To the design office,

We place turning cells in other firms' workshops, run them under contract and pay for every repair. Loading chuck blanks by hand limits our night shifts. We need a six-axis robot arm that tends a CNC lathe, complete with its gripper and whatever it stands on. We would take 400 a year.

It must carry 13 kg at the tool flange, which is a blank of 10 kg and its gripper, and reach 1441 mm from the first axis to the wrist centre. Blanks are steel, 85 to 100 mm in diameter and up to 200 mm long, never over 10 kg. The lathe's spindle is 1200 mm above the floor, and at that height the wrist centre must still reach 1250 mm. The magazine stands partly behind the arm, so it has to turn 150 degrees either way. A quarter turn, stretched out and loaded, should take no more than a second. It should return to a place within 0.1 mm.

The whole may weigh 240 kg. Its floor fixing must stay inside 600 mm square, on concrete.

Our cabinet holds 200 V servo drives and supplies 3 kW through one size 16B heavy-duty connector. Air comes at 6 bar in a 6 mm tube. The tool flange must be ISO 9409-1-40-4-M6, so that our other grippers fit.

The cells are full of coolant mist and fine chips, though nobody hoses them down. If power or air fails, neither arm nor blank may drop. Our fitters must be able to change any motor, or the wiring, on site within a shift, with hand tools and a forklift.

A foundry and machine builder will make it. They cannot grind gear teeth, and they have few fitters, so nothing should need fitting by hand.

Regards,
Operations, turning cells

## Design

**What the load does to each axis**

The blank sits 105 mm beyond the flange and 105 mm beside its axis. The worst pose is the arm stretched level, with the wrist turned to put the blank farthest out. The blank alone then puts 10 kg x 9.81 x 1.58 m = 155 N m on the shoulder, J2. With gripper and links I estimate up to 496 N m there and 201 N m at the elbow, J3. Both are still to be tested. J2 decides most of what follows.

**Reach, and what the arm stands on**

The shoulder stands 75 mm ahead of J1. The upper arm is 640 mm. The forearm's axis lies 195 mm above J3 and runs 700 mm to the wrist, which makes 727 mm. Together they reach 1441 mm. Without the shoulder offset the links would be 75 mm longer, and the 13 kg would add 9.6 N m to a J2 that has nothing to spare.

Bolted to the floor, J2 would be 450 mm up and the wrist would reach only 1217 mm at spindle height. A pedestal of 430 mm raises that to 1404 mm. It is a 219 x 8 mm tube between laser-cut plates, with four gussets at each end. The stretched arm tips it with about 540 N m. That tilts the column's top by 0.00003 rad, or 0.05 mm at the wrist. The top plate is faced after welding, so weld distortion does not reach the robot's seat.

**A shoulder with a hole through it**

The wiring must turn with J1 and J2. Outside the arm it would snag on the lathe, so both joints use a hollow cycloidal reducer, and the harness twists in a 33 mm bore. A motor on the axis would block that bore. It stands 78 mm to the side and drives a centre gear through 23 and 81 teeth. With the reducer's 32.54 the ratio is 114.6.

At J2, 6.4 N m x 114.6 x 0.8 = 587 N m, so the reducer's 490 N m rating is the limit in lasting motion. The 1.5 kW motor used on J1 would give only 440 N m. At 240 degrees a second the motor turns at 4584 rpm, of 5000 allowed.

The centre gear's teeth carry 490 / 32.54 / 0.8 / 0.061 m = 309 N. They are finish-hobbed and then nitrided, which needs no quench and so no grinding of the teeth. J1 and J2 share gears, seal and sleeve, and the reducer's size but not its carrier, which shortens the spares list.

There is no balancing spring. The J2 brake holds 8 N m x 114.6 = 917 N m, so the arm stays up without power.

**A one-sided upper arm**

A fork would carry the elbow without twist, but needs a second bearing and closes off the J3 motor. The single arm lies 148 mm beside the load. Some 42 kg beyond it twist it with 61 N m. In a closed section of 130 x 84 mm with 6 mm walls that is under 1 MPa. Nine M10 screws on a 120 mm circle join it to the J2 reducer. At the peak of 1225 N m and a friction of 0.15, each must clamp with 15 kN.

The arm is A356 aluminium. In ductile iron with the same walls it would weigh about 11 kg more, and add some 35 N m at J2. Base and turret do not load J2, so they are ductile iron, for stiffness.

**Elbow and wrist**

J3 has a solid cycloidal reducer of ratio 126 with a 1 kW motor on its axis. It is rated at 245 N m. The harness crosses beside it in a swinging conduit.

Beyond the elbow every kilogram counts at J2, so J4 to J6 use hollow strain wave reducers.

- **J4:** belt of 28 to 45 teeth, ratio 50 behind it. It gives 34 N m against an estimated 28.
- **J5:** belt at 1 to 1, ratio 80. The blank's centre is 213 mm from the axis, so it needs 21 N m, and about 26 with the gripper. It has 34.
- **J6:** the blank needs 10 x 9.81 x 0.105 = 10.3 N m, and about 10.7 with the fingers. The motor gives 0.32 x 50 x 0.68 = 10.9. A pair of 40-tooth gears sets the motor beside the bore, which stays free for the hoses.

**Holding the blank**

Two 40 mm cylinders, one to a jaw, close with 686 N each. Vees of 120 degrees with carbide pads hold 475 N along the blank at a friction of 0.3, nearly five times its weight. Swung at J1's full 260 degrees a second, the blank pulls with 10 x 4.54² x 1.63 = 336 N. Check valves in the gripper's neck trap the air if supply or hose fails. A rotary union keeps J6 from winding up the hoses.

**Making 400 a year**

- **Links:** sand castings, cored where they are hollow, with bearing and pilot seats milled. Machining such hollow shells from solid would waste most of the block.
- **Covers:** six PC-ABS mouldings, five of them on foam gaskets; the shoulder hood has no gasket. Five need only a two-plate mould, and the wrist motor's cap adds a slide.
- **Lids and brackets:** laser-cut sheet, but for the wrist's gear lid, which is milled from a block.
- **Bought:** motors with brakes and absolute encoders, reducers, gripper, valve, connector. The reducers' lengths and bolt circles must be confirmed with the supplier before patterns are made.

Pilots, dowels and diamond pins set the positions, so no joint is fitted by hand.

**Wiring that comes out whole**

One harness runs from the base connector to the elbow, another from there to the wrist. They meet at seven keyed plug pairs and a hose fitting behind the elbow's side cover. Every plug passes the holes on its way, so either harness is changed complete.

**Building and mending it**

The pedestal is anchored first. Turret, J1 reducer and base are joined on the bench, the J1 motor goes in from below, and the base is set on the pedestal. Shoulder, upper arm, elbow, forearm, wrist and gripper follow, then the covers.

The motors of J2 to J6 are reached by taking off a cover or, at J4, from behind the elbow. The J6 motor lifts off with the gripper in place. Each brake is inside its motor, so the arm must be propped first. Gauge holes and notches restore the zeros.

**Check against the brief**

The changes asked for below are not yet in the model that follows. They hold up its release.

- **13 kg at the flange:** to be tested. Holding it still, stretched out, puts up to 496 N m on J2. That asks 496 / 114.6 / 0.8 = 5.4 N m of a 6.4 N m motor. The reducer's 490 N m is a rating for its life in motion; at rest it bears its peak of 1225. Moving work asks less on average, but whether that stays under 490 must be measured; if not, J2 needs a larger reducer. J6 has only 0.2 N m in hand, on an estimate, and needs lighter fingers or a stronger motor.
- **Reach 1441 mm:** met. **1250 mm at spindle height:** met, 1404 mm.
- **Blanks:** met. The jaws take 85 to 100 mm; 10 kg at 85 mm is 224 mm long and still clears the wrist by 8 mm. Slid over a 100 mm blank from the side, the open jaws leave only 0.8 mm on either side, so they must come along its axis, where they leave 8.9 and the gripper's body 2.
- **150 degrees each way:** met, 170; the new J1 stop may take some of the 20 to spare.
- **Quarter turn in 1 s:** about 69 kg m² x 6.3 rad/s² = 430 N m, of 1225 peak. To be tested.
- **0.1 mm repeatability:** to be tested.
- **240 kg:** to be tested; 214 kg is only an estimate. **600 mm square:** met, 500 mm. What concrete the four M16 anchors need is to be worked out.
- **3 kW:** an estimate for normal work; the motors' ratings add up to 5 kW. To be tested.
- **Connector and air:** met, by a 16B socket with rated currents of at most 9.5 A on its 40 A pins, where peaks reach 29 A, and 5 A on its 10 A pins, and a union for 6 mm tube. The buyer must confirm that the cabinet's inserts match. **Tool flange:** its pattern is met, four M6 on 40 mm with pilots of 50 and 25, but that the other grippers fit is missed. None can be used without a hollow adapter, since the hoses leave through the flange's middle. One must be supplied with the arm, with the rotary union inside, air outlets at its side and the same ISO pattern on its far face; its weight counts in the 13 kg, and its length in the load on J5.
- **Mist and chips:** missed at the shoulder, and to be tested elsewhere. The shoulder hood is open at the rear, where the harness enters, and no IP rating is claimed. It must grow to enclose the harness's loop and the mouth of the J1 bore, with a floor where it overhangs the deck. How warm the J2 motor then runs is to be checked.
- **No drop:** met at rest for the arm, by brakes (J2 917 N m against 496, J3 479 against 201, J4 and J5 104 against 28 and 26, J6 19 against 10.7); missed for the blank, which is held only while the check valves keep their air. How far a moving arm sags before its brakes hold, and how long the trapped air lasts, are to be tested. The gripper needs springs that hold the blank without air; their force and the room for them are to be worked out. Gripper and blank already use up the 13 kg, so the gripper's adapter and saddle must lose what the springs weigh.
- **No ground teeth, nothing fitted by hand:** met. The maker's gears are hobbed, and belts and zeros are only adjusted.
- **Repair in a shift:** to be tested. The J1 motor is the slow one, since the arm must be unbolted and lifted off the pedestal.

Two more misses and a limit remain. At the end of J5's travel the hoses bend to a 14 mm radius, where 20 is usual. Their loop must be redrawn for 20, or hoses found that are rated for 14. With this gripper the controller keeps J5 within 125 degrees, and the tool off column and floor. The J1 stop's pads are 6 mm of rubber. They spread the load, but a full-speed hit brings some 700 J, and the stop must count as too weak for that. Were a pad to take it all and give its whole 6 mm, the force would still average 700 J / 0.006 m = 117 kN, and the dog's two M10 screws shear at about 85 kN. Crush blocks for that energy and the motor's push, changed after such a hit, must replace the pads, with stop, dog and screws sized for their force and proven by a hit. Their length may cost some of the 170 degrees, of which 150 must remain. The stops of J2 and J3 still lack such a sum, and must be sized by it.

design.py (build123d, millimetres) builds the pieces and their assembly, and ends with product, the parts list, where each made piece names the folder of its shop programs. Its other words: bodies: what moves as one, the first standing still; joins: how the copies of a body hold; joints: a tree, each at 0 in the pose drawn; couples: gears, screws, belts and cables; order: each copy with the way it comes from, and how far; show: about six seconds of the product at work; stands: false if it is held, hung or bolted down; mounted: what a wall, door or bench holds; yearly: how many are made in a year; spec: the ratings, loads, sizes and flows of such a product; drives: what moves each axis; tools: tool points with their payload; harnesses: wires and cables with their ends, holds and runs, cut to length; tolerances: datums, sizes and fits that matter, by piece. Part 1 of 5:

FILE: design.py
"""Six-axis machine-tending arm of 13 kg and 1441 mm, on its pedestal, with a parallel gripper for blanks of 10 kg.

Every link is drawn upright about its own axis: +x to the rear, +y to the side of the upper arm, +z up.
"""

import math
from bisect import bisect
from functools import cache
from itertools import accumulate
from typing import NamedTuple

from build123d import *


def ring(d, count, first=0.0, at=(0, 0)):
    """Points evenly spaced on a circle of diameter d."""
    turns = [math.radians(first + 360 * k / count) for k in range(count)]
    return [(at[0] + d / 2 * math.cos(t), at[1] + d / 2 * math.sin(t)) for t in turns]


def grid(width, height, at=(0, 0)):
    """The four corners of a rectangle."""
    return [(at[0] + i * width / 2, at[1] + j * height / 2) for i, j in ((1, 1), (-1, 1), (-1, -1), (1, -1))]


def oblong(width, height, r=0, at=(0, 0)):
    """A rectangle as an outline. An outline is a list of corners (u, v, radius)."""
    return [(*corner, r) for corner in grid(width, height, at)]


def mirrored(half):
    """An outline from its half above the u axis."""
    return half + [(u, -v, r) for u, v, r in reversed(half)]


class Motor(NamedTuple):
    """A servo motor. Its sockets stand on its +y side; their plugs come out along plug_way."""

    frame: float
    length: float
    flange: float
    pilot: float
    circle: float
    screw: int
    shaft: float
    shaft_length: float
    shoulder: float
    key: float
    power_socket: tuple
    encoder_socket: tuple
    plug_way: tuple
    shaft_thread: int = 0


class Cover(NamedTuple):
    """A moulded cup on z = 0. What lies outside the outline "within" is left open; left of the crease, its top falls away."""

    outline: list
    height: float
    crown: float
    screws: list
    draft: float = 2
    wall: float = 2.5
    within: list = None
    shut_off: float = 2.5
    crease: tuple = None


class WristUnit(NamedTuple):
    """A hollow strain wave unit. Levels count from its output face: the ends of its case, and the end of its input."""

    nose: float
    back: float
    input: float
    bore: float
    recess: tuple
    sleeve_hole: float


# Axes
FOOT_Z = 430
SHOULDER_UP, SHOULDER_OUT = 450, 75
UPPER_ARM, ELBOW_UP, FOREARM, WRIST_TO_FLANGE = 640, 195, 700, 80
LEAN, DROOP = 33, 4

# Shop standards
STOCK, DRAFT = 3, 1.5
LEAD_IN, FIT = 0.5, 0.02  # chamfer of every seat; play of a spigot, taken off the shaft
O_RING_CORD, O_RING_ROOM, O_RING_GROOVE, SMALL_RING_CORD, SMALL_RING_ROOM = 2, 1.5, 3, 1.5, 1.15
PITCH = {3: 0.5, 4: 0.7, 5: 0.8, 6: 1, 8: 1.25, 10: 1.5, 12: 1.75, 16: 2, 20: 1.5, 25: 1.5, 32: 1.5}
CLEAR = {3: 3.4, 4: 4.5, 5: 5.5, 6: 6.6, 8: 9, 10: 11, 12: 13.5, 16: 18}
HEAD = {3: 5.5, 4: 7, 5: 8.5, 6: 10, 8: 13, 10: 16, 12: 18, 16: 24}
HEX_KEY = {3: 2.5, 4: 3, 5: 4, 6: 5, 8: 6, 10: 8, 12: 10, 16: 14}
DRILL_POINT = 118
BACKLASH, NITRIDED_HRC = 0.05, 55  # backlash in modules
COVER_PAD, COVER_HOLE, COVER_FALL, COVER_WELL, WELL_FOOT = 3, 5, 18, 13, 1.2
FOAM_T, FOAM_SEAT, FOAM_WIDTH = 3, 2, 5  # gaskets of the moulded covers, free and seated
FOAM_SETBACK = 0.6  # a gasket ends that far inside its cover's edge, clear of the gate's scar
RUBBER_T, RUBBER_SEAT = 1.5, 1.2  # gaskets of the metal lids
BUMPER_T = 6  # 90 Shore A
GREASE_THREAD, GREASE_WAY, GREASE_CHANNEL = 8, 8, (12, 2)  # grease enters at the gears, and leaves beyond the carrier
# Each axis is at zero when a gauge pin or key enters both of its holes or notches
ZERO_PIN, ARM_ZERO_PIN, ZERO_KEY, ZERO_NOTCH = 6, 8, 6, 3
J1_ZERO, J2_ZERO, J3_ZERO, J4_ZERO_X, J5_ZERO_R = (84, 84), (72, 101), (52, -59), -204, 64

# Pedestal
FLOOR_PLATE, FLOOR_T = 500, 15
ANCHORS = grid(430, 430)
COLUMN_D, COLUMN_WALL = 219, 8
TOP_PLATE, TOP_T = (366, 340), 22  # faced flat within 0.1 once the pedestal is welded, and left bare
COLUMN_H = FOOT_Z - FLOOR_T - TOP_T
VENT_D = 120
GUSSET_T, LOW_GUSSET, HIGH_GUSSET = 10, (95, 155), (58, 135)

# Base
FOOT_T = 20
FOOT_BOLTS = grid(310, 290)
FOOT_DOWELS = [(-160, 80), (60, -161)]
BASE_REAR, BASE_FRONT, BASE_SIDE, BASE_DRAFT = 180, -138, 152, 1
BASE_OUTLINE = mirrored([(BASE_REAR, 102, 14), (116, BASE_SIDE, 20), (-114, BASE_SIDE, 22), (BASE_FRONT, 128, 22)])
BASE_CREASE, BASE_SHOULDER, BASE_TOP = 198, 254, 306
COLLAR_D = 256
BASE_WALL, BASE_CEILING = 8, 236
J1_OUTPUT_Z = 315
J1_STOP_ANGLE, J1_STOP_Z, J1_STOP_T, J1_STOP_FOOT, J1_STOP_BLADE = 171, 243, 25, (84, 26), 29
J1_STOP_SCREWS, J1_BUMPER = ring(60, 2), (24, 26)
J1_NIPPLE_Y, J1_NIPPLE_Z = 142, 244
PANEL_Z, PANEL, PANEL_T, PANEL_WINDOW = 105, (186, 160), 4, (156, 130)
PANEL_SCREWS = grid(172, 146) + [(0, 73), (0, -73)]
SOCKET, SOCKET_CUTOUT, SOCKET_SCREWS = (43, 93), (36, 82), grid(32, 103)  # heavy-duty connector, size 16B
SOCKET_H, PLUG_LENGTH = 29, 112
AIR_INLET, EARTH_STUD = (62, -52), (56, 46)
BOARD, BOARD_T, BOARD_SCREWS, BOARD_AT, STANDOFF = (44, 64), 1.6, grid(35, 55), (-52, 0), 12
BATTERY_AT, BATTERY_LID, BATTERY_BODY, BATTERY_DEPTH = (64, 105), 90, 66, 40
BATTERY_SCREWS = ring(80, 2)
FRONT_Z, FRONT_WINDOW = 112, (176, 112)
BASE_COVER = Cover(oblong(226, 172, 22), 72, 12, grid(217, 110), draft=4, wall=3)

# J1 and J2: hollow cycloidal reducer, size 50C. Levels count from its output face toward the motor
RV_RATIO = 32.54
RV_CARRIER_D, RV_PILOT_D, RV_FLANGE_D, RV_INPUT_D = 146, 182, 222, 82
RV_NOSE, RV_FLANGE, RV_SEAT, RV_END, RV_INPUT = 8, 25, 47, 62, 76
RV_RECESS, RV_BOLT_SEAT, RV_FIT = 4, 50, 0.06
RV_CASE_HOLES = ring(204, 16)  # tapped and plain in turn
RV_CARRIER_SCREWS, RV_INPUT_SCREWS = ring(120, 9, 10), ring(70, 6)
GEAR_LEVEL, GEAR_WIDTH, CHAMBER_D, CHAMBER_FLOOR, RV_MOTOR = 74, 12, 132, 88, 107
MODULE, GEAR_TEETH, PINION_TEETH = 1.5, 81, 23  # the flanks bear 550 MPa at rated torque and 870 at peak, of 1100
PINION_WIDTH, PINION_HOLE = 14, 42
GEAR_CENTRES = MODULE * (GEAR_TEETH + PINION_TEETH) / 2
GEAR_BEARING, LIP_SEAL = (50, 65, 7), (40, 52, 7)
SEAL_LEVEL = CHAMBER_FLOOR + GEAR_BEARING[2] + 1
SLEEVE_D, SLEEVE_BORE, SLEEVE_SEAT, SLEEVE_COLLAR, SLEEVE_PRESS = LIP_SEAL[0], 33, (41, 15), (50, 3), 0.05
SEAL_CONE, SLEEVE_NOSE = 20, 4  # DIN 3760: angle and length of the cone that opens the seal's lip
RV_GREASE_CIRCLE, J1_OUTLET, J2_INLET, J2_OUTLET = 80, (20, -35), (-20, 46), (0, -40)
J2_FACE_RINGS = 98, 58  # O-rings in the joint with the upper arm, outside and inside the grease channel
MOTOR_PILOT_H, MOTOR_RECESS, MOTOR_O_RING = 3, 3.3, 48

# Motors, on the usual flanges of their frames. The shafts of J1, J2 and J6 are ordered short
J1_MOTOR = Motor(100, 170, 10, 95, 115, 8, 16, 33.5, 20, 5, (-26, 68, -85), (-26, 62, -122), (-1, 0, 0), 6)
J2_MOTOR = J1_MOTOR._replace(length=192)
J3_MOTOR = Motor(80, 135, 9, 70, 90, 6, 16, 33.5, 8, 5, (10, 47, -62), (-10, 47, -62), (0, 0, 1), 6)
WRIST_MOTOR = Motor(60, 105, 6, 50, 70, 4, 14, 30, 5, 5, (6.5, 36, -22), (-6.5, 36, -22), (0, 0, -1))
J6_MOTOR = Motor(40, 89, 6, 30, 46, 4, 8, 14, 5, 3, (0, 26, -26), (0, 26, -41), (-1, 0, 0), 3)

# Turret, about J2
TURRET_BOTTOM = J1_OUTPUT_Z - RV_RECESS - SHOULDER_UP
DISC_D, DISC_TOP, DISC_STEP = 252, -104, 56
LEDGE_TOP, LEDGE_OUTLINE = -121, [(-42, 0, 0), (196, 0, 0), (190, 98, 24), (-24, 98, 16)]
BEAM_END, BEAM_OUTLINE = 150, [(148, -106, 8), (48, -106, 8), (22, -118, 8), (22, -145, 0), (148, -145, 0)]  # carries the J2 stops
J2_STOP_T, J2_STOP_TOP, J2_STOP_BOTTOM, J2_STOP_SCREWS = 25, -108, -161, [(x, -125) for x in (50, 84, 118)]
BUFFER, BUFFER_PLATE, BUFFER_SCREWS = (60, 25, 20), 4, ring(36, 2)
J2_BUFFERS = [((-54, -181), -41), ((167, -122), 9)]  # seat and lean: the arm meets them flat, 2 degrees past its range
J1_DOG_R, DOG_FOOT, DOG_BLADE, DOG_SCREWS, DOG_GRIP = 145, (80, 24), (16, 52), ring(52, 2, 90), 13
LINER_LIP = 12  # above the deck
DRESS_Z, DRESS_SCREWS = 119, [(30, 20), (54, 20)]  # screws that close the holes for a user's bracket
DRESS_PAD_AT, DRESS_PAD = (44, 17), 44
RING_D, RING_WIDTH = 240, 84
WALL_OUTLINE = [(96, 108, 70), (-136, 106, 88), (-136, -103, 44), (96, -112, 12)]
BUTTRESS_OUTLINE = [(150, 48, 50), (75, 96, 30), (-50, -60, 20), (-30, -128, 14), (160, -128, 14)]
EYE_AT, EYE_Z, EYE_PAD = (-28, 22), 121, 30
TURRET_BRACKET_AT = (128, -88)
HOOD = Cover(
    [(150, 97, 44), (-135, 97, 75), (-135, -99, 44), (150, -99, 44)], 208, 36, [(20, 103), (-128, -80), (66, 92)], 1, 3,
    within=[(84, 150, 0), (-200, 150, 0), (-200, -150, 0), (-55, -150, 0), (84, -30, 16)],
)

# Upper arm, about J2. Rows: along the arm, front edge, rear edge, half thickness, fullness
ARM_INNER, ARM_OUTER = RV_MOTOR - RV_RECESS, 193
ARM_MIDDLE, ARM_WALL, ARM_PLATE, WASHER_T = 148, 6, 123, 1.6
ARM_ROWS = [
    (-98, -98, 98, 43, 6), (60, -78, 96, 43, 6), (135, -46, 93, 43, 5), (210, -26, 101, 42, 5), (300, -15, 112, 42, 5),
    (390, -12, 118, 42, 5), (480, -20, 115, 42, 5), (560, -42, 103, 42, 5), (716, -76, 76, 43, 6),
]
ARM_LOW_WINDOW, ARM_HIGH_WINDOW, LID_RIM, LID_T = 140, 90, 11, 3
PLUG_AT, PLUG_HOLE, PLUG_D, PLUG_Y = (46, 509), 46, 56, 106
ARM_DRESS_AT = (50, 300)
ARM_DRESS_HOLES = ring(32, 2, 0, ARM_DRESS_AT)  # for a user's bracket
ARM_CLAMP_Y = 172
ARM_ZEROS = [J2_ZERO, (J3_ZERO[0], UPPER_ARM + J3_ZERO[1])]
ARM_RIBS = [(-34, 175), (96, 175), (-30, 520), (100, 570)]  # behind the wall, where the stops meet it
GROMMET_HOLE = 40

# J3: cycloidal reducer, size 25N. Levels count from its output face toward the motor
J3_RATIO = 126
RN_CARRIER_D, RN_PILOT_D, RN_FLANGE_D = 94, 113, 133
RN_NOSE, RN_FLANGE, RN_SEAT, RN_END, RN_MOTOR = 6, 20, 40, 54, 76
RN_CASE_SCREWS, RN_CARRIER_SCREWS = ring(123, 16, 11.25), ring(70, 9, 90)
RN_GEAR_TIP, RN_GREASE_CIRCLE, J3_FACE_RING = 20, 34, 52
J3_OUTLET = 0, RN_GREASE_CIRCLE / 2

# Elbow housing, about J3. Rows: x, bottom, top, fullness
GEARBOX_FRONT, GEARBOX_REAR, GEARBOX_SIDE, ELBOW_WALL = -228, -100, 72, 7
GEARBOX_ROWS = [(-234, 118, 288, 2.7), (-216, 80, 298, 3), (-191, 28, 308, 3.6), (-165, 4, 313, 4), (-135, -16, 314, 4.5), (-94, -42, 313, 5)]
NECK_OUTLINE = [(76, 66, 42), (-150, 56, 16), (-150, -4, 16), (-20, -70, 70), (76, -62, 52)]
HUB_D, HUB_WIDTH, J3_MOTOR_WELL = 148, 98, 84
NECK_ROOM = [(-76, 46, 6), (-120, 46, 0), (-120, -6, 0), (-76, -28, 6)]
J3_STOP_AT, J3_STOP_TURN, J3_STOP, J3_STOP_L, J3_STOP_SCREWS = (-139, 11.5), 35, 40, 68, ring(28, 2, 45)
J3_BUMPER = (36, 40)
ELBOW_INLET, ELBOW_OUTLET = (-176, 68), (-51, 150)
J3_NIPPLE_Y = 44  # its drilling runs between the O-rings of motor and reducer
BREATHER_AT, BREATHER_Y = (-178, 287), -66
SIDE_PAD = -73
SIDE_WINDOW = [(-120, 119, 10), (-204, 119, 10), (-180, 52, 14), (-120, 52, 10)]
SIDE_COVER = Cover(
    [(-105, 215, 22), (-184, 215, 50), (-227, 192, 26), (-227, 108, 60), (-184, 32, 26), (-105, 32, 22)],
    34, 16, [(-150, 210.5), (-222.5, 150), (-145, 36.5)], draft=8, crease=((-191, 76), (-165, 215)),
)
J3_COVER = Cover([(72, 61, 36), (-90, 53, 22), (-90, 6, 24), (-32, -58, 30), (72, -50, 36)], 112, 16, [(-5, 52.5), (67.5, 0), (0, -51)], draft=1)

# J4: hollow strain wave unit, size 25. Levels count from its output face to the rear
J4_RATIO, J4_OUTPUT_X = 50, -196
SW_RING_D, SW_HUB_D, SW_SPIGOT_D, SW_INPUT_D, SW_BORE = 110, 86, 80, 52, 29
SW_SPIGOT, SW_RING, SW_HUB, SW_INPUT, BULKHEAD = 4, 14, 40, 46, 50
SW_RING_SCREWS, SW_HUB_SCREWS, SW_INPUT_SCREWS = ring(100, 12), ring(74, 12), ring(41, 4)
J4_SLEEVE_D, J4_SLEEVE_BORE, J4_SLEEVE_COLLAR = 27, 23, (33, 9)
REAR_WINDOW, REAR_WALL, REAR_LID_T = 86, 10, 5

# Belts, HTD 5M, 9 wide
BELT_PITCH, BELT_WIDTH, BELT_BACK, PITCH_LINE = 5, 9, 1.7, 0.57
GROOVE_R, GROOVE_TIP, GROOVE_DEPTH, PULLEY_FACE, PULLEY_RIM = 1.68, 0.48, 2.16, 10.5, 1.5
SMALL_TEETH, LARGE_TEETH = 28, 45
J4_CENTRES, J5_CENTRES = 87.7, 130  # belts of 360 and 400
MOTOR_PULLEY_L, J4_PULLEY_L, J5_PULLEY_L = 20, 39, 13.5
PULLEY_HUB_D, SET_SCREW_Z = 28, 16
MOTOR_PLATE, MOTOR_PLATE_T, PLATE_SCREWS = (64, 90), 5, grid(46, 77)
J4_PULLEY_HOLE, J4_PLATE_RING = 52, 54  # the plate covers the O-ring round that hole over its whole slide

# Forearm, on the J4 axis above J3. Rows: x, bottom, top, far side, near side, fullness of the far side
FOREARM_FRONT, FOREARM_WALL = -532, 5
FOREARM_ROWS = [
    (-539, -62, 62, 104, 62, 3.4), (-520, -63, 63, 104, 63, 3.4), (-488, -63, 63, 104, 63, 3.4), (-450, -66, 65, 96, 65, 3),
    (-400, -67, 66, 80, 66, 2.4), (-330, -66, 66, 67, 66, 2), (-250, -65, 65, 65, 65, 2), (-228, -63, 63, 63, 63, 2), (-190, -63, 63, 63, 63, 2),
]
NOSE_BORE = 131
SCOOP_FLOOR, SCOOP_OUTLINE = -19, [(-404, 58, 52), (-620, 58, 40), (-620, -58, 40), (-392, -58, 40)]
STRAP_X, STRAP_WIDTH, STRAP_T, BAND_X, BAND_WIDTH = -504, 16, 1.5, -525, 8
HOSE_GLAND_X, HOSE_GLAND_Y = -424, -37
FOREARM_DRESS_AT, DRESS_BOSS_D, DRESS_PAD_H = (-517, 36), 17, 7  # a screw closes the hole for a user's bracket
TIE_BRIDGE = (FOREARM_FRONT + 44, 33)

# Wrist housing, about the wrist centre
WRIST_REAR, WRIST_BOX, WRIST_INNER, WRIST_PARTING, WRIST_OUTER = FOREARM + FOREARM_FRONT, 90, 87, 121, 126
WRIST_OUTLINE = mirrored([(200, 62, 10), (-53, 51, 49)])
WRIST_BOLTS, WRIST_DOWELS, WRIST_BOLT_GRIP, WRIST_BOLT_WELL = grid(66, 88, (31, 0)), [(-8, 0), (84, 0)], 18, 11
BOLT_PLUG_L = 10  # reaches past the rounded corner, into the closed part of the well
WIRE_WINDOW = oblong(46, 90, 10, (32, 0))
BELT_COVER = Cover(mirrored([(167, 59, 16), (-51, 49, 47)]), 45, 10, [(28, 48), (28, -48), (148, 52), (148, -52)])
WIRE_CLAMP_AT, HOSE_CLAMP_X = (86, -43), 112
WRIST_PAD = oblong(38, 24, 4, (124, 30))

# J5 and J6: hollow strain wave units of size 20, the full-length type and the flat one
J5_RATIO, J6_RATIO, J5_OUTPUT_Y = 80, 50, 77
J6_SEAL = (17, 30, 7)
J5_UNIT, J6_UNIT = WristUnit(10, 42, 48, 21, (36, 9), 20), WristUnit(4, 24, 25.5, 19, (J6_SEAL[1], 8), 18)
SF_CASE_D, SF_CASE_CIRCLE, SF_OUTPUT_D, SF_INPUT_D = 90, 80, 70, 35
SF_GROOVE, SF_GROOVE_WIDTH, J5_RECESS, J6_RECESS = 5, 2.7, 8, 2  # the case's O-ring lies that far behind its nose
SF_CASE_SCREWS, SF_OUTPUT_SCREWS, SF_INPUT_SCREWS = ring(SF_CASE_CIRCLE, 8, 22.5), ring(60, 8, 22.5), ring(28, 4)
J6_MODULE, J6_TEETH, J6_GEAR_WIDTH, J6_GEAR_SEAT = 1, 40, 6, 2.8
J6_CENTRES = J6_MODULE * J6_TEETH
J6_PINION_L, J6_PINION_HUB, J6_PINION_RECESS, J6_WASHER = 13.5, 18, (13, 4), (3.2, 12, 1)
J6_GEAR_ROOM, J6_PINION_HOLE, LID_RING = 44, 43, 44  # the pinion passes its hole, and the lid's O-ring round it

# Tilting body and tool flange, about the wrist centre
FLANGE_T, FLANGE_D, FLANGE_BOSS, FLANGE_SEAT = 11, 78, 4, 8.2
TOOL_CIRCLE, TOOL_PILOT, TOOL_RECESS, TOOL_PIN = 40, 50, 25, 6  # ISO 9409-1-40-4-M6
TOOL_SCREWS, TOOL_DOWEL = ring(TOOL_CIRCLE, 4, 45), ring(TOOL_CIRCLE, 1)
J6_OUTPUT_Z = FLANGE_T - WRIST_TO_FLANGE
TILT_RING_D, TILT_DECK, TILT_BACK, TILT_FILLET, GEAR_CEILING = 110, -31.5, 70, 2, -38
TILT_HEAD = [(47, 68, 36), (-47, 68, 36), (-50, -68, 0), (50, -68, 0)]
LID_WIDTH, LID_FRONT, LID_Z, GEAR_LID_T, LID_SCREW_GRIP = 96, 14, -35, 9, 4.5
LID_TOP = LID_Z + GEAR_LID_T
LID_SCREWS, LID_DOWELS = grid(78, 22, (0, J6_CENTRES)), ring(78, 2, 0, (0, J6_CENTRES))
DOWEL_SEAT, DOWEL_RELIEF, J6_GREASE_PORTS = 8, 10, [(17, 5), (-17, 5)]
CAP_SILL_SEAT = 1.8
MOTOR_CAP = Cover(
    [(46, 67, 35), (-46, 67, 35), (-48, -70, 20), (48, -70, 20)], 52, 5, [(41, 24), (-41, 24)], 1, 2,
    within=oblong(140, 140, 0, (0, LID_TOP + CAP_SILL_SEAT + 70)), shut_off=0.5,
)
J5_SLEEVE, J5_SLEEVE_BORE = [(J5_UNIT.recess[0] - 1, 3), (J5_UNIT.sleeve_hole - 2 * FIT, 10), (19, 62)], 14
J5_SLEEVE_SCREWS, J5_SLEEVE_THREAD = ring(28, 3), 7
J6_SLEEVE, J6_SLEEVE_BORE, J6_SLEEVE_NOSE = [(26, 2), (J6_UNIT.sleeve_hole + SLEEVE_PRESS, 10.5), (J6_SEAL[0], 50)], 13, 2.8

# Gripper; levels count down from the tool flange
ADAPTER_D, ADAPTER_DISC, NECK_D, NECK_END, ADAPTER_BORE, SPIGOT = 100, 19, 52, 63, 30, 3
ADAPTER_RELIEF = (76, 16, 15)  # circle, width and depth of the groove that lightens the disc from below
SADDLE_T, SADDLE_WIDTH, SADDLE_SLOPE = 25, 60, 16
GRIPPER_TOP = NECK_END - SPIGOT + SADDLE_T
GRIPPER, GRIPPER_SCREWS, GRIPPER_DOWELS = (94, 106, 50), grid(72, 38), ring(76, 2)
GRIPPER_BORE, GRIPPER_ROD, AIR_BAR = 40, 12, 6
JAW_FORCE = round(AIR_BAR / 10 * math.pi / 4 * (GRIPPER_BORE**2 - GRIPPER_ROD**2))
# The holding valve and the rotary union stand on the saddle's web, inside the neck; levels count up from the gripper
SWIVEL_D, SWIVEL_SCREWS, GRIPPER_PORTS, PORT_D, PORT_RING = 28, ring(16, 2, 90), ring(12, 2), 3, 4
SWIVEL_SCREW_SEAT, SADDLE_WEB, SWIVEL_FOOT, SWIVEL_BEARING, SWIVEL_BODY, SWIVEL_HEAD, SWIVEL_STEM, SWIVEL_PRONG = 3.2, 6, 16, 26, 46, 54, 66, 93
SWIVEL_PORTS, SWIVEL_LEAD, PRONG, PRONG_T, PRONG_SLOT = ring(10, 2), (0, 6.5), 4, 3, 8
LEAD_GROOVE, LEAD_SLOT = (4, 3, 5), 8  # the switch's lead lies in the union's groove while the neck goes over it, and leaves by the saddle's slot
SWITCH, SWITCH_AT, SWITCH_SCREW, SWITCH_SOCKET = (12, 22, 9), (40, 42), (40, 36), (34, 46, -4.5)
JAW_X, JAW, JAW_Z, JAW_TRAVEL = 52, (11, 98, 36), 20, [-4, 16]
FINGER_T, FINGER_SCREWS, FINGER_DOWELS = 12, [(34, 0), (-10, 0)], [(43, 0), (0, 0)]
# The vees take chuck blanks of 85 to 100, gripped at their middle: 10 kg of steel is then at most 224 long, and ends 8 short of the wrist
BLANK_D, GRIP_Y, VEE_ANGLE, VEE_FLANK = 90, 105, 120, 38
PAD, PAD_T, PAD_SPOTS = 13, 3, ring(21, 2, 90, (28.5, 0))

# Valve shelf and harness brackets
SHELF_T, SHELF_BEND, SHELF_Z, SHELF_Y = 5, 8, 75, -69
SHELF_SCREWS, SHELF_GLAND, VALVE_AT = [(-10, 25), (-10, 49)], (59, 63), (2, 90)
VALVE, VALVE_SCREWS = (28, 70, 64), [(0, 39), (0, -39)]
BRACKET_T, BRACKET_H, BRACKET_SCREWS = 4, 72, [(12, 20), (-12, 20)]
TRUNK_D, J3_CONDUIT_D, OUTLET_D, CONDUIT_D, HOSE_SLEEVE_D = 16, 28.5, 15, 22, 15.5
OUTLET_WIRES_D, FOREARM_WIRES_D, WRIST_WIRES_D = 13, 10.5, 5
INLET_THREAD, GLAND_THREAD_L, POTTING_L, OUTLET_POTTING_L = 32, 7, 11, 23
GLAND_GRIP = 0.08  # pottings and conduit are this much larger than the seal of their gland
J3_CONDUIT_BORE, J3_CONDUIT_END, J3_CONDUIT_BEND = 22.6, 186, 205  # levels along J3 of its end in the upper arm, and of its bend
GRIP_HOLES, GRIP_HOLE_D, GRIP_L = ring(6, 2, 90), 4.2, 6  # the rubber bush that holds the J6 wires in the J5 sleeve


# ---------------------------------------------------------------- Faces and bodies

class Side(NamedTuple):
    """A flat face of a piece: out is its normal, and points on it are given along u and v."""

    origin: Vector
    out: Vector
    u: Vector
    v: Vector

    def point(self, u=0, v=0, depth=0):
        return self.origin + self.u * u + self.v * v - self.out * depth

    def at(self, u=0, v=0, depth=0):
        """A place on the face, with z along the normal and y along v."""
        return Plane(self.point(u, v, depth), self.v.cross(self.out), self.out).location

    def shifted(self, u=0, v=0, depth=0):
        return self._replace(origin=self.point(u, v, depth))

    def turned(self, angle):
        """With u turned toward v."""
        c, s = math.cos(math.radians(angle)), math.sin(math.radians(angle))
        return self._replace(u=self.u * c + self.v * s, v=self.v * c - self.u * s)

    def back(self, depth=0):
        """The opposite face of a wall of that thickness."""
        return Side(self.point(0, 0, depth), -self.out, self.u, self.v)


def side(way, level=0, lean=0):
    """The face that looks along way ("+X", "-Y", ...) at that coordinate; u and v are the other two. It leans in as v rises."""
    axes = {"X": Vector(1, 0, 0), "Y": Vector(0, 1, 0), "Z": Vector(0, 0, 1)}
    axis = axes.pop(way[1])
    out, (u, v), tilt = axis * int(way[0] + "1"), axes.values(), math.radians(lean)
    return Side(axis * level, out * math.cos(tilt) + v * math.sin(tilt), u, v * math.cos(tilt) - out * math.sin(tilt))


def toward_motor(drive, level):
    """The face at that level of a reducer's frame that looks toward its input."""
    return Side(drive.origin + drive.z_dir * level, drive.z_dir, drive.x_dir, drive.y_dir)


def toward_output(drive, level):
    return toward_motor(drive, level).back()


def outline(corners, inset=0):
    """The sketch of an outline."""
    with BuildSketch(mode=Mode.PRIVATE) as sketch:
        points = [corner[:2] for corner in corners]
        clockwise = sum(a[0] * b[1] - a[1] * b[0] for a, b in zip(points, points[1:] + points[:1])) < 0
        Polygon(*(points[::-1] if clockwise else points), align=None)
        for u, v, r in corners:
            if r:
                fillet(sketch.vertices().sort_by_distance((u, v, 0))[0], r)
        if inset:
            offset(amount=-inset, kind=Kind.INTERSECTION)
    return sketch.sketch


def mound(face, corners, height, draft=DRAFT, crown=0, inset=0):
    """An outline raised from a face with draft, its top edge rounded."""
    hand = round(face.u.dot(face.v.cross(face.out)))
    with BuildPart(mode=Mode.PRIVATE) as raised:
        extrude(outline([(hand * u, v, r) for u, v, r in corners], inset), height, taper=draft)
        if crown:
            fillet(raised.faces().sort_by(Axis.Z)[-1].edges(), crown)
    return face.at() * raised.part


def prism(face, corners, height):
    return mound(face, corners, height, draft=0)


def drum(face, at, d, height, draft=DRAFT, crown=0):
    """A round boss on a face."""
    with BuildPart(mode=Mode.PRIVATE) as boss:
        add(spun([(0, 0), (d, 0), (d - 2 * height * math.tan(math.radians(draft)), height), (0, height)]))
        if crown:
            fillet(boss.faces().sort_by(Axis.Z)[-1].edges(), crown)
    return face.at(*at) * boss.part


def spun(points):
    """The solid of revolution about z through points (diameter, z)."""
    points = [p for p, before in zip(points, points[-1:] + points) if p != before]
    return Solid.revolve(Face(Wire.make_polygon([(d / 2, 0, z) for d, z in points])), 360, Axis.Z)


def stepped(steps, start=0):
    """Points (diameter, z) of steps (diameter, z of its end)."""
    starts = [start] + [z for _, z in steps]
    return [p for (d, end), begin in zip(steps, starts) for p in ((d, begin), (d, end))]


def rod(steps, start=0, hole=0):
    return spun([(hole, start), *stepped(steps, start), (hole, steps[-1][1])])


def drawn_ends(x0, x1):
    """What lies between two end faces that lean in from a parting on y = 0."""
    lean = 200 * math.tan(math.radians(DRAFT))
    corners = [(x1, 0, 0), (x1 - lean, 200, 0), (x0 + lean, 200, 0), (x0, 0, 0), (x0 + lean, -200, 0), (x1 - lean, -200, 0)]
    return prism(side("+Z", -400), corners, 800)


def cross_section(x, y0, y1, z0, z1, above, below, slope):
    """A link's outline across x: two superellipses of those powers, which lean in from z = 0 by slope."""
    y, half, edges = (y0 + y1) / 2, (y1 - y0) / 2, []
    for high, power in ((z1, above), (z0, below)):
        lean = min(slope * abs(high), 0.6 * half)
        turns = [k * math.pi / 400 for k in range(401)]
        rise = [abs(math.sin(t)) ** (2 / power) if 0 < k < 400 else 0 for k, t in enumerate(turns)]
        across = [math.copysign(abs(math.cos(t)) ** (2 / power), math.cos(t)) for t in turns]
        fine = [complex(y + (half - lean * r) * a, high * r) for a, r in zip(across, rise)]
        run = [0, *accumulate(abs(b - a) for a, b in zip(fine, fine[1:]))]
        spots = [(bisect(run, s := run[-1] * k / 12) - 1, s) for k in range(1, 12)]
        points = [fine[0], *(fine[i] + (fine[i + 1] - fine[i]) * (s - run[i]) / (run[i + 1] - run[i]) for i, s in spots), fine[-1]]
        ways = [Vector(0, -lean, way * high).normalized() * (run[-1] / 12) for way in (1, -1)]
        edges.append(Edge.make_spline([Vector(x, p.real, p.imag) for p in points], ways, parameters=list(range(13)), scale=False))
    return Wire(edges)


def barrel_end(row, way):
    """Rows that close a link in a half round, starting at its tip."""
    x, y0, y1, z0, z1, *powers = row
    y, radius, rows = (y0 + y1) / 2, (y1 - y0) / 2, []
    for f in (0.12, 0.2, 0.3, 0.4, 0.5, 0.6, 0.7, 0.8, 0.87, 0.93, 0.97, 0.99, 1):
        thin = 1 - (1 - f) ** 4 * 1.3
        rows.append((x + way * radius * (1 - math.sqrt(1 - f * f)), y - radius * f, y + radius * f, z0 * thin, z1 * thin, *powers))
    return rows


def evened(rows, count):
    """Rows at even steps, on curves that pass through the given ones without overshoot."""
    steps = [math.hypot(b[0] - a[0], max(abs(v - u) for u, v in zip(a[1:5], b[1:5]))) for a, b in zip(rows, rows[1:])]
    rates = [[(v - u) / h for u, v in zip(a, b)] for a, b, h in zip(rows, rows[1:], steps)]
    slopes = [rates[0], *([2 * p * q / (p + q) if p * q > 0 else 0 for p, q in zip(a, b)] for a, b in zip(rates, rates[1:])), rates[-1]]
    even = []
    for i in range(count):
        s, k = i * sum(steps) / (count - 1), 0
        while k < len(steps) - 1 and s > steps[k]:
            s, k = s - steps[k], k + 1
        t, h = s / steps[k], steps[k]
        weights = (1 + 2 * t) * (1 - t) ** 2, t * t * (3 - 2 * t), t * (1 - t) ** 2 * h, t * t * (t - 1) * h
        even.append([sum(w * v for w, v in zip(weights, values)) for values in zip(rows[k], rows[k + 1], slopes[k], slopes[k + 1])])
    return even


def sculpted(rows, plane, count=20, wall=0):
    """A smooth solid through rows (x, y0, y1, z0, z1, power above, power below); with wall, the room inside it."""
    rows, sections = evened(rows, count), []
    for k, row in enumerate(rows):
        a, b = rows[max(k - 1, 0)], rows[min(k + 1, count - 1)]
        steep = [min(math.hypot(1, (b[i] - a[i]) / (b[0] - a[0])), 4) for i in range(1, 5)]
        sizes = [size + wall * s * way for size, s, way in zip(row[1:5], steep, (1, -1, 1, -1))]
        sections.append(plane * cross_section(row[0], *sizes, *row[5:], math.tan(math.radians(DRAFT)) * max(steep[:2])))
    return Solid.make_loft(sections)


# ---------------------------------------------------------------- Machined features
# Most of them cut the part being built, and are listed in FEATURES for the programs that make it.

class Feature(NamedTuple):
    kind: str
    name: str
    face: Side
    spots: list
    sizes: dict


FEATURES = []


def cut_feature(kind, name, face, spots, tool, **sizes):
    FEATURES.append(Feature(kind, name, face, spots, sizes))
    add([face.at(*spot) * tool for spot in spots], clean=False, mode=Mode.SUBTRACT)


def point_length(d):
    return d / 2 / math.tan(math.radians(DRILL_POINT / 2))


def skim(name, face, width=900, height=900, at=(0, 0), above=12):
    """An open face."""
    tool = prism(side("+Z"), oblong(width, height), above)
    cut_feature("skim", name, face, [at], tool, width=width, height=height, above=above)


def pocket(name, floor, width, height, r, at=(0, 0), above=12, foot=0):
    """foot is the radius between floor and wall."""
    tool = mound(side("-Z", above), oblong(width, height, r), above, 0, foot)
    cut_feature("pocket", name, floor, [at], tool, width=width, height=height, r=r, above=above, foot=foot)


def channel(name, face, d, width, depth, at=(0, 0)):
    """A groove round a circle of diameter d."""
    cut_feature("channel", name, face, [at], rod([(d + width, 0)], -depth, d - width), d=d, width=width, depth=depth)


def notch(name, face, at, length, along_u=True, depth=ZERO_NOTCH):
    """The seat of the gauge key."""
    pocket(name, face.shifted(depth=depth), *(length, ZERO_KEY)[::1 if along_u else -1], 2.5, at, depth + 1)


def profile(name, top, corners, depth):
    """Adds a block that is milled round its outline, from that face down."""
    FEATURES.append(Feature("profile", name, top, [(0, 0)], dict(corners=corners, depth=depth)))
    add(prism(top.shifted(depth=depth), corners, depth))


def bore(name, face, d, depth, at=(0, 0), above=0, seat=False):
    """A flat-bottomed bore. A seat is H7 and has a lead-in."""
    lead = LEAD_IN if seat else 0
    tool = spun([(0, -depth), (d, -depth), (d, -lead), (d + 2 * lead, 0), (d + 2 * lead, above), (0, above)])
    cut_feature("bore", name, face, [at], tool, d=d, depth=depth, above=above, seat=seat)


def spot_face(name, face, d, depth):
    """A shallow recess round a cored hole."""
    cut_feature("spot_face", name, face, [(0, 0)], rod([(d, 0)], -depth), d=d, depth=depth)


def drill(name, face, spots, d, depth):
    """Holes through a wall of that depth."""
    cut_feature("drill", name, face, spots, rod([(d, 0)], -depth), d=d, depth=depth)


def counterbore(name, floor, spots, d, above):
    cut_feature("counterbore", name, floor, spots, rod([(d, above)]), d=d, above=above)


def tap(name, face, spots, d, depth, drilled=None):
    """Threads. The tap drill goes three pitches deeper; or to "drilled", where it comes out of the wall."""
    core, deep = round(d - PITCH[d], 1), drilled or depth + 3 * PITCH[d]
    tip = deep if drilled else deep + point_length(core)
    below = [(core, -deep), (core, -depth)] if deep > depth else []
    tool = spun([(0, -tip), *below, (d, -depth), (d, 0), (0, 0)])
    cut_feature("tap", name, face, spots, tool, d=d, depth=depth, core=core, drilled=deep)


def ream(name, face, spots, d, depth, through=False):
    """Dowel holes, H7."""
    core, deep = d - 0.2, depth if through else depth + 0.5
    below = [(0, -depth)] if through else [(0, -deep - point_length(core)), (core, -deep), (core, -depth)]
    cut_feature("ream", name, face, spots, spun([*below, (d, -depth), (d, 0), (0, 0)]), d=d, depth=depth, core=core, drilled=deep)


def chamfered(steps, way, lead, nose=0):
    """The line of a turned outside (way 1) or bore (way -1) from z = 0. Standing edges are broken; a small step is a taper.

    nose is the length of a cone at the far end, which leads a lip seal on.
    """
    line = []
    for k, (d, end) in enumerate(steps):
        begin = steps[k - 1][1] if k else 0
        for z, inward, other in ((begin, 1, k - 1), (end, -1, k + 1)):
            step = way * (d - steps[other][0]) / 2 if 0 <= other < len(steps) else d
            if step > 2 * lead:
                line += [(d - 2 * way * lead, z), (d, z + inward * lead)][::inward]
            else:
                line.append((d, z + inward * 4 * lead * (step > 0)))
    if nose:
        d, end = steps[-1]
        line[-2:] = [(d, end - nose), (round(d - 2 * nose * math.tan(math.radians(SEAL_CONE)), 1), end)]
    return line


def turn(outside, inside, lead=LEAD_IN, nose=0):
    """A turned body from steps (diameter, z of its end), outside and inside."""
    FEATURES.append(Feature("turn", "body", side("+Z"), [], dict(outside=outside, inside=inside, lead=lead, nose=nose)))
    add(spun(chamfered(outside, 1, lead, nose) + chamfered(inside, -1, lead)[::-1]))


def key_top(motor):
    """From the axis to the floor of a DIN 6885 hub keyway."""
    return motor.shaft / 2 + {3: 1.4, 5: 2.3}[motor.key]


def keyway(motor, z0, z1):
    slot = oblong(key_top(motor), motor.key, 0, (key_top(motor) / 2, 0))
    add(prism(side("+Z", z0), slot, z1 - z0), mode=Mode.SUBTRACT)


def gear_teeth(module, teeth, width):
    """Cuts involute teeth of 20 degrees from z = 0, with a tooth on +x and its backlash."""
    pitch = module * teeth / 2
    base, root, tip = pitch * math.cos(math.radians(20)), pitch - 1.25 * module, pitch + 1.1 * module

    def involute(r):
        angle = math.acos(min(base / r, 1))
        return math.tan(angle) - angle

    def flank(r, way):
        half = (math.pi / 2 + BACKLASH) * module / (2 * pitch) + involute(r) - involute(pitch)
        return r * math.cos(half), way * r * math.sin(half)

    radii = [max(base, root) + (tip - max(base, root)) * k / 4 for k in range(5)]
    with BuildSketch(mode=Mode.PRIVATE) as gap:
        with BuildLine():
            for way in (1, -1):
                Spline(*[flank(r, way) for r in radii])
                if base > root:
                    Line(flank(root, way), flank(base, way))
            Line(flank(root, 1), flank(root, -1))
            Line(flank(tip, 1), flank(tip, -1))
        make_face()
    gaps = [gap.face().rotate(Axis.Z, 360 * (k + 0.5) / teeth) for k in range(teeth)]
    extrude(gaps, width, dir=(0, 0, 1), clean=False, mode=Mode.SUBTRACT)


def pulley_d(teeth):
    return round(teeth * BELT_PITCH / math.pi - 2 * PITCH_LINE, 2)


def groove_centres(teeth):
    """HTD 5M: the centres of the root of the groove on +x, and of the tip radius that joins it to the outside."""
    root, tip = pulley_d(teeth) / 2 - GROOVE_DEPTH + GROOVE_R, pulley_d(teeth) / 2 - GROOVE_TIP
    angle = math.acos((root**2 + tip**2 - (GROOVE_R + GROOVE_TIP) ** 2) / (2 * root * tip))
    return Vector(root, 0), Vector(tip * math.cos(angle), tip * math.sin(angle))


def belt_grooves(face, teeth):
    root, tip = groove_centres(teeth)
    flank, land = root + (tip - root).normalized() * GROOVE_R, tip + tip.normalized() * GROOVE_TIP
    with BuildSketch(mode=Mode.PRIVATE) as gap:
        with BuildLine():
            RadiusArc(flank, land, -GROOVE_TIP)
            Line(land, (land.X + 2, 0))
            mirror(about=Plane.XZ)
            ThreePointArc(flank, (root.X - GROOVE_R, 0), (flank.X, -flank.Y))
        make_face()
    with BuildPart(mode=Mode.PRIVATE) as grooves:
        extrude([gap.face().rotate(Axis.Z, 360 * k / teeth) for k in range(teeth)], PULLEY_FACE, dir=(0, 0, -1))
    cut_feature("grooves", "belt grooves", face, [(0, 0)], grooves.part, depth=PULLEY_FACE, count=teeth)


def holes(face, spots, d, depth):
    """Plain holes in a bought unit, or holes that the laser cuts."""
    add([face.at(*spot) * rod([(d, 0)], -depth) for spot in spots], mode=Mode.SUBTRACT)


def folded(foot, leg, width, t, r):
    """A sheet bent square about x on an inside radius of r: the foot lies on z = 0, the leg stands on y = 0."""
    root = r + t
    add(prism(side("+Z"), foot, t))
    add(prism(side("+Y"), leg, t))
    bend = side("+X", -width / 2).at(root, root) * rod([(2 * root, width)], hole=2 * r)
    add(bend & prism(side("+X", -width), oblong(root, root, 0, (root / 2, root / 2)), 2 * width))


def facet(cover):
    """The plane that falls from the crease in a cover's top."""
    start, end = [Vector(*at, cover.height) for at in cover.crease]
    return Plane(Plane(start, end - start).location * Rot(-COVER_FALL, 0, 0))


def screw_well(cover):
    with BuildPart(mode=Mode.PRIVATE) as well:
        add(drum(side("+Z", COVER_PAD), (0, 0), COVER_WELL, cover.height, -1))
        fillet(well.faces().sort_by(Axis.Z)[0].edges(), WELL_FOOT)
    return well.part


def sharp_edges(part):
    """The edges at which the surface turns by more than 30 degrees."""
    normals = {}
    for face in part.faces():
        for edge in face.edges():
            normals.setdefault(edge, []).append(face.normal_at(edge @ 0.5))
    return [edge for edge, pair in normals.items() if pair[0].get_angle(pair[-1]) > 30]


def cover_skin(cover):
    """A cover's outer body, with a pad and a well for each screw."""
    rim = side("+Z")
    with BuildPart(mode=Mode.PRIVATE) as skin:
        add(mound(rim, cover.outline, cover.height, cover.draft, cover.crown))
        if cover.crease:
            split(bisect_by=facet(cover), keep=Keep.BOTTOM)
        add([Pos(*at) * screw_well(cover) for at in cover.screws], mode=Mode.SUBTRACT)
        add([drum(rim, at, 16, COVER_PAD) for at in cover.screws if not outline(cover.outline).face().is_inside(at)])
        if cover.within:
            add(mound(rim, cover.within, cover.height + 1, cover.shut_off), mode=Mode.INTERSECT)
    return skin.part


def cover_room(cover):
    """The room under a cover. Its corners are rounded with half the wall."""
    rim = side("+Z")
    with BuildPart(mode=Mode.PRIVATE) as room:
        add(mound(rim, cover.outline, cover.height - cover.wall, cover.draft, cover.crown - cover.wall, cover.wall))
        if cover.crease:
            split(bisect_by=facet(cover).offset(-cover.wall), keep=Keep.BOTTOM)
        add([drum(rim, at, COVER_WELL + 2 * cover.wall, cover.height, -1) for at in cover.screws], mode=Mode.SUBTRACT)
        fillet([edge for edge in sharp_edges(room.part) if (edge @ 0.5).Z > COVER_PAD], cover.wall / 2)
    return room.part


def moulded(cover):
    with BuildPart(mode=Mode.PRIVATE) as shell:
        add(cover_skin(cover))
        add(cover_room(cover), mode=Mode.SUBTRACT)
        holes(side("+Z", COVER_PAD), cover.screws, COVER_HOLE, COVER_PAD)
    return shell.part


def cover_gasket(cover):
    """A frame of closed-cell foam under a cover's rim and screw pads, at its free thickness."""
    with BuildPart(mode=Mode.PRIVATE) as gasket:
        with BuildSketch():
            add(outline(cover.outline, FOAM_SETBACK))
            add(outline(cover.outline, FOAM_WIDTH), mode=Mode.SUBTRACT)
            with Locations(*cover.screws):
                Circle(6)
                Circle(CLEAR[4] / 2, mode=Mode.SUBTRACT)
        extrude(amount=FOAM_T)
    return gasket.part


# ---------------------------------------------------------------- Frames of the drives, and faces that two pieces share

J1_DRIVE = Plane((0, 0, J1_OUTPUT_Z), (1, 0, 0), (0, 0, -1))  # in the base
J2_DRIVE = Plane((0, RV_MOTOR, 0), (-1, 0, 0), (0, -1, 0))  # in the turret and the upper arm
J3_DRIVE = Plane((0, RV_MOTOR, 0), (1, 0, 0), (0, -1, 0))  # in the elbow
J4_DRIVE = Plane((J4_OUTPUT_X, 0, ELBOW_UP), (0, 0, -1), (1, 0, 0))  # in the elbow
J5_DRIVE = Plane((0, J5_OUTPUT_Y, 0), (1, 0, 0), (0, 1, 0))  # in the wrist housing and the tilting body
J6_DRIVE = Plane((0, 0, J6_OUTPUT_Z), (0, 1, 0), (0, 0, 1))  # in the tilting body

PANEL_FACE = side("+X", BASE_REAR, BASE_DRAFT).shifted(0, PANEL_Z)
FRONT_FACE = side("-X", BASE_FRONT, BASE_DRAFT).shifted(0, FRONT_Z)
BATTERY_FACE = side("-Y", -BASE_SIDE, BASE_DRAFT).shifted(*BATTERY_AT)
SILL_FACE = FRONT_FACE.shifted(0, 8 - FRONT_WINDOW[1] / 2)
SILL_SCREWS = [(u, -v) for u, v in BRACKET_SCREWS]
J1_STOP_FACE = FRONT_FACE.shifted(0, J1_STOP_Z - FRONT_Z)
J1_NIPPLE_FACE = side("+Y", J1_NIPPLE_Y, BASE_DRAFT)._replace(origin=Vector(0, J1_NIPPLE_Y, J1_NIPPLE_Z))
DECK_FACE = side("+Z", DISC_TOP, -DRAFT)
DISC_FACE, J1_OUTLET_FACE = DECK_FACE.shifted(*TURRET_BRACKET_AT), DECK_FACE.shifted(SHOULDER_OUT).shifted(*J1_OUTLET)
BEAM_FACE, DRESS_FACE = side("+Y", BEAM_END), side("+Z", DRESS_Z)
EYE_FACE = side("+Z", EYE_Z).shifted(*EYE_AT)
DOG_FACE = side("-Z", TURRET_BOTTOM).shifted(SHOULDER_OUT + J1_DOG_R)
HOOD_FACE = side("-Y", -STOCK)
J2_NIPPLE_FACE = toward_motor(J2_DRIVE, RV_MOTOR + STOCK).shifted(*J2_INLET)
J3_NIPPLE_FACE = side("-Z", -HUB_D / 2 - 2, DRAFT).shifted(0, J3_NIPPLE_Y)
J3_STOP_FACE = side("+Y", ARM_INNER - 2).shifted(*J3_STOP_AT).turned(J3_STOP_TURN)
BREATHER_FACE = side("-Y", BREATHER_Y).shifted(*BREATHER_AT)
HOSE_GLAND_FACE = side("-X", HOSE_GLAND_X).shifted(HOSE_GLAND_Y)
FOREARM_DRESS_FACE = side("-Y", SCOOP_FLOOR - DRESS_PAD_H).shifted(*FOREARM_DRESS_AT)
REAR_FACE, INLET_FACE = side("+X", GEARBOX_REAR), side("+Y", GEARBOX_SIDE + 1)
J4_PLATE_FACE = toward_motor(J4_DRIVE, GEARBOX_REAR - J4_OUTPUT_X).shifted(J4_CENTRES)
J5_PLATE_FACE = toward_motor(J5_DRIVE, J5_UNIT.back).shifted(J5_CENTRES)
J6_CASE_HOLES = ring(SF_CASE_CIRCLE, 8, 90)[1:]  # the pinion stands over the eighth

J6_CASE_SCREWS, J6_SUNK_SCREWS, J6_SUNK_Z = J6_CASE_HOLES[1:-1], J6_CASE_HOLES[::6], LID_Z - 4.5  # two lie under the gear lid
ARM_EARTH_FACE = side("+Y", ARM_PLATE).shifted(0, UPPER_ARM)
ARM_OUTLETS = [J2_OUTLET, (J3_OUTLET[0], UPPER_ARM + J3_OUTLET[1])]


def lid_screws(window, count):
    return ring(window + LID_RIM, count, 180 / count)


def motor_screws(motor, at=(0, 0)):
    return ring(motor.circle, 4, 45, at)


# ---------------------------------------------------------------- Pedestal

def make_floor_plate():
    with BuildPart() as plate:
        extrude(outline(oblong(FLOOR_PLATE, FLOOR_PLATE, 10)), FLOOR_T)
        drill("anchors", side("+Z", FLOOR_T), ANCHORS, CLEAR[16], FLOOR_T)
        holes(side("+Z", FLOOR_T), [(0, 0)], VENT_D, FLOOR_T)
    return plate.part


def make_column():
    with BuildPart() as column:
        with BuildSketch():
            Circle(COLUMN_D / 2)
            Circle(COLUMN_D / 2 - COLUMN_WALL, mode=Mode.SUBTRACT)
        extrude(amount=COLUMN_H)
    return column.part


def make_top_plate():
    top = side("+Z", TOP_T)
    with BuildPart() as plate:
        extrude(outline(oblong(*TOP_PLATE, 12)), TOP_T)
        holes(top, [(0, 0)], VENT_D, TOP_T)
        skim("seat of the robot", top)
        tap("foot bolts", top, FOOT_BOLTS, 16, TOP_T, TOP_T)
        ream("foot dowels", top, FOOT_DOWELS, 8, 12)
    return plate.part


def gusset(width, height):
    """The inner corner is cut away for the column's weld."""
    with BuildPart() as plate:
        extrude(outline([(12, 0, 0), (width, 0, 0), (width, 12, 0), (10, height, 0), (0, height, 0), (0, 12, 0)]), GUSSET_T)
    return plate.part


def make_lower_gusset():
    return gusset(*LOW_GUSSET)


def make_upper_gusset():
    return gusset(*HIGH_GUSSET)


# ---------------------------------------------------------------- Base and turret

def motor_seat(face, motor, at, depth, thread):
    """Pilot, O-ring step and blind screw holes of a motor that closes a grease room."""
    bore("motor pilot", face, motor.pilot, MOTOR_RECESS, at, seat=True)
    bore("motor O-ring", face, MOTOR_O_RING + 2 * O_RING_CORD, MOTOR_PILOT_H + O_RING_ROOM, at)
    bore("pinion hole", face, PINION_HOLE, depth, at)
    tap("motor screws", face, motor_screws(motor, at), motor.screw, thread)


def cast_gear_room(drive, mouth):
    """The room of a hollow reducer and its gears as cast, from that level in."""
    steps = [(RV_FLANGE_D + 4, RV_SEAT), (RV_PILOT_D, RV_END + O_RING_ROOM), (CHAMBER_D, CHAMBER_FLOOR)]
    return [drum(toward_motor(drive, mouth), (0, 0), d - 2 * STOCK, level - STOCK - mouth, 2, 3) for d, level in steps]


def hollow_reducer_seat(drive, mouth):
    """What the base and the turret have alike: seats for reducer, bearing, lip seal and motor."""
    seat, floor, outside = toward_output(drive, RV_SEAT), toward_output(drive, CHAMBER_FLOOR), toward_motor(drive, RV_MOTOR)
    bore("reducer face", seat, RV_FLANGE_D + 4, 0, above=RV_SEAT - mouth)
    bore("reducer pilot", seat, RV_PILOT_D, RV_END + O_RING_ROOM - RV_SEAT, seat=True)
    bore("gear room", seat, CHAMBER_D, CHAMBER_FLOOR - RV_SEAT)
    bore("bearing seat", floor, GEAR_BEARING[1], GEAR_BEARING[2] + 0.3, seat=True)  # the outer ring slides in
    bore("bearing relief", floor, GEAR_BEARING[1] - 5, SEAL_LEVEL - CHAMBER_FLOOR)
    bore("seal seat", toward_output(drive, SEAL_LEVEL), LIP_SEAL[1], LIP_SEAL[2], seat=True)
    bore("sleeve hole", floor, SLEEVE_D + 3, RV_MOTOR + STOCK + 1 - CHAMBER_FLOOR)
    pocket("motor face", outside, J1_MOTOR.frame + 4, J1_MOTOR.frame + 4, 11, (GEAR_CENTRES, 0))
    motor_seat(outside, J1_MOTOR, (GEAR_CENTRES, 0), RV_MOTOR - GEAR_LEVEL + 4, 12)
    drill("pinion screw relief", toward_output(drive, RV_END + O_RING_ROOM), [(GEAR_CENTRES, 0)], 14, 8)


def base_shell(inset, top):
    """Upright walls, and a shoulder that draws in to the collar."""
    crease = outline(BASE_OUTLINE, inset + BASE_CREASE * math.tan(math.radians(BASE_DRAFT)))
    neck = outline([(*corner, 112) for corner in ring(286, 8, 22.5)], inset)
    with BuildPart(mode=Mode.PRIVATE) as shell:
        add(mound(side("+Z"), BASE_OUTLINE, BASE_CREASE, BASE_DRAFT, inset=inset))
        loft([Pos(0, 0, BASE_CREASE) * crease, Pos(0, 0, BASE_SHOULDER) * neck], ruled=True)
        if top < BASE_SHOULDER:
            split(bisect_by=Plane.XY.offset(top), keep=Keep.BOTTOM)
    return shell.part


@cache
def base_skin():
    shoulder, collar = side("+Z", BASE_SHOULDER), BASE_TOP - BASE_SHOULDER
    front, far = J1_STOP_FACE.point(0, BASE_CREASE - J1_STOP_Z).X, J1_NIPPLE_FACE.point(0, BASE_CREASE - J1_NIPPLE_Z).Y
    pads = [oblong(24, J1_STOP_FOOT[0] + 12, 4, (front + 12, 0)), oblong(28, 24, 4, (0, far - 12))]  # for the stop and the nipple
    with BuildPart() as skin:
        add(base_shell(0, BASE_SHOULDER))
        add(mound(side("+Z", -STOCK), oblong(*TOP_PLATE, 24), FOOT_T + STOCK, crown=3))
        add(drum(shoulder, (0, 0), COLLAR_D, collar, crown=3))
        add([mound(side("+Z", BASE_CREASE), pad, BASE_SHOULDER - BASE_CREASE, BASE_DRAFT) for pad in pads])
        add(cast_gear_room(J1_DRIVE, J1_OUTPUT_Z - BASE_TOP), mode=Mode.SUBTRACT)
    return skin.part


@cache
def base_room():
    ceiling, drop = side("-Z", BASE_CEILING), BASE_CEILING - J1_OUTPUT_Z + RV_MOTOR + STOCK
    with BuildPart() as room:
        add(base_shell(BASE_WALL, BASE_CEILING))
        extrude(outline(BASE_OUTLINE, BASE_WALL), -STOCK)
        add(drum(ceiling, (0, 0), CHAMBER_D + 20, drop, crown=5), mode=Mode.SUBTRACT)
        add(mound(ceiling, oblong(104, 104, 12, (GEAR_CENTRES, 0)), drop), mode=Mode.SUBTRACT)
        add(drum(side("+Z", BASE_CEILING - drop), (GEAR_CENTRES, 0), PINION_HOLE - 2 * STOCK, drop + 6))
        for face, size in ((PANEL_FACE, PANEL_WINDOW), (FRONT_FACE, FRONT_WINDOW), (BATTERY_FACE, (BATTERY_BODY + 3,) * 2)):
            add(prism(face.shifted(depth=BASE_WALL + 2), oblong(*size, 8), BASE_WALL + 4))
    return room.part


def make_base():
    foot = side("-Z")
    with BuildPart() as base:
        add(base_skin())
        add(base_room(), mode=Mode.SUBTRACT)
        skim("foot", foot)
        drill("foot bolts", foot, FOOT_BOLTS, CLEAR[16], FOOT_T)
        ream("foot dowels", foot.shifted(depth=-STOCK), FOOT_DOWELS, 8, FOOT_T + STOCK, through=True)
        hollow_reducer_seat(J1_DRIVE, J1_OUTPUT_Z - BASE_TOP)
        seat = toward_output(J1_DRIVE, RV_SEAT)
        deck = J1_OUTPUT_Z - RV_SEAT - BASE_CEILING - 2
        counterbore("case screw seats", seat.back(deck), RV_CASE_HOLES[1::2], 18, 34)
        drill("case screws", seat, RV_CASE_HOLES[1::2], CLEAR[10], deck + 2)
        tap("connector plate screws", PANEL_FACE, PANEL_SCREWS, 5, BASE_WALL + 1, BASE_WALL + 1)
        tap("cover screws", FRONT_FACE, BASE_COVER.screws, 4, BASE_WALL + 1, BASE_WALL + 1)
        drill("bracket screws", SILL_FACE, SILL_SCREWS, CLEAR[5], BASE_WALL + 1)
        tap("battery box screws", BATTERY_FACE, BATTERY_SCREWS, 4, BASE_WALL + 1, BASE_WALL + 1)
        tap("J1 stop", J1_STOP_FACE.shifted(depth=-0.1), J1_STOP_SCREWS, 10, 18)
        tap("grease inlet", J1_NIPPLE_FACE, [(0, 0)], GREASE_THREAD, 10, J1_NIPPLE_Y - CHAMBER_D / 2 + 1)
        ream("zero hole", side("+Z", BASE_TOP), [J1_ZERO], ZERO_PIN, 10)
    return base.part


def stop_flank(out):
    """Half the width of the J1 stop's blade, that far out from the base: bumper and dog lie flat on it."""
    short = math.radians(180 - J1_STOP_ANGLE)
    return (out - J1_STOP_FACE.origin.X) * math.tan(short) - (DOG_BLADE[0] / 2 + BUMPER_T) / math.cos(short)


def make_j1_stop():
    """Its back lies on x = 0, and its screws on z = 0."""
    width, height = J1_STOP_FOOT
    with BuildPart() as stop:
        profile("blade", side("+Z", height / 2 + J1_STOP_BLADE), mirrored([(-out, stop_flank(out), 0) for out in (0, J1_STOP_T)]), J1_STOP_BLADE)
        profile("foot", side("+Z", height / 2), oblong(J1_STOP_T, width, 2, (-J1_STOP_T / 2, 0)), height)
        skim("underside", side("-Z", -height / 2))
        drill("screws", side("-X", -J1_STOP_T), J1_STOP_SCREWS, CLEAR[10], J1_STOP_T)
    return stop.part


def make_j1_dog():
    """Its foot lies on y = 0. The screws' heads are sunk, so that only the blade meets the stop."""
    (width, height), (blade, reach) = DOG_FOOT, DOG_BLADE
    half = [(0, width / 2, 0), (height, width / 2, 3), (height, blade / 2, 1), (reach, blade / 2, 3)]
    screws = [(y, J1_STOP_T / 2) for _, y in DOG_SCREWS]
    with BuildPart() as dog:
        extrude(outline([(v, u, r) for u, v, r in mirrored(half)]), J1_STOP_T)
        drill("screws", side("+Y", height), screws, CLEAR[10], height)
        counterbore("screw heads", side("+Y", DOG_GRIP), screws, 17.5, height - DOG_GRIP)
    return dog.part


def bumper(size):
    with BuildPart() as pad:
        extrude(outline(oblong(*size, 2)), BUMPER_T)
    return pad.part


def make_j1_bumper():
    return bumper(J1_BUMPER)


def make_base_cover():
    return moulded(BASE_COVER)


def make_base_cover_gasket():
    return cover_gasket(BASE_COVER)
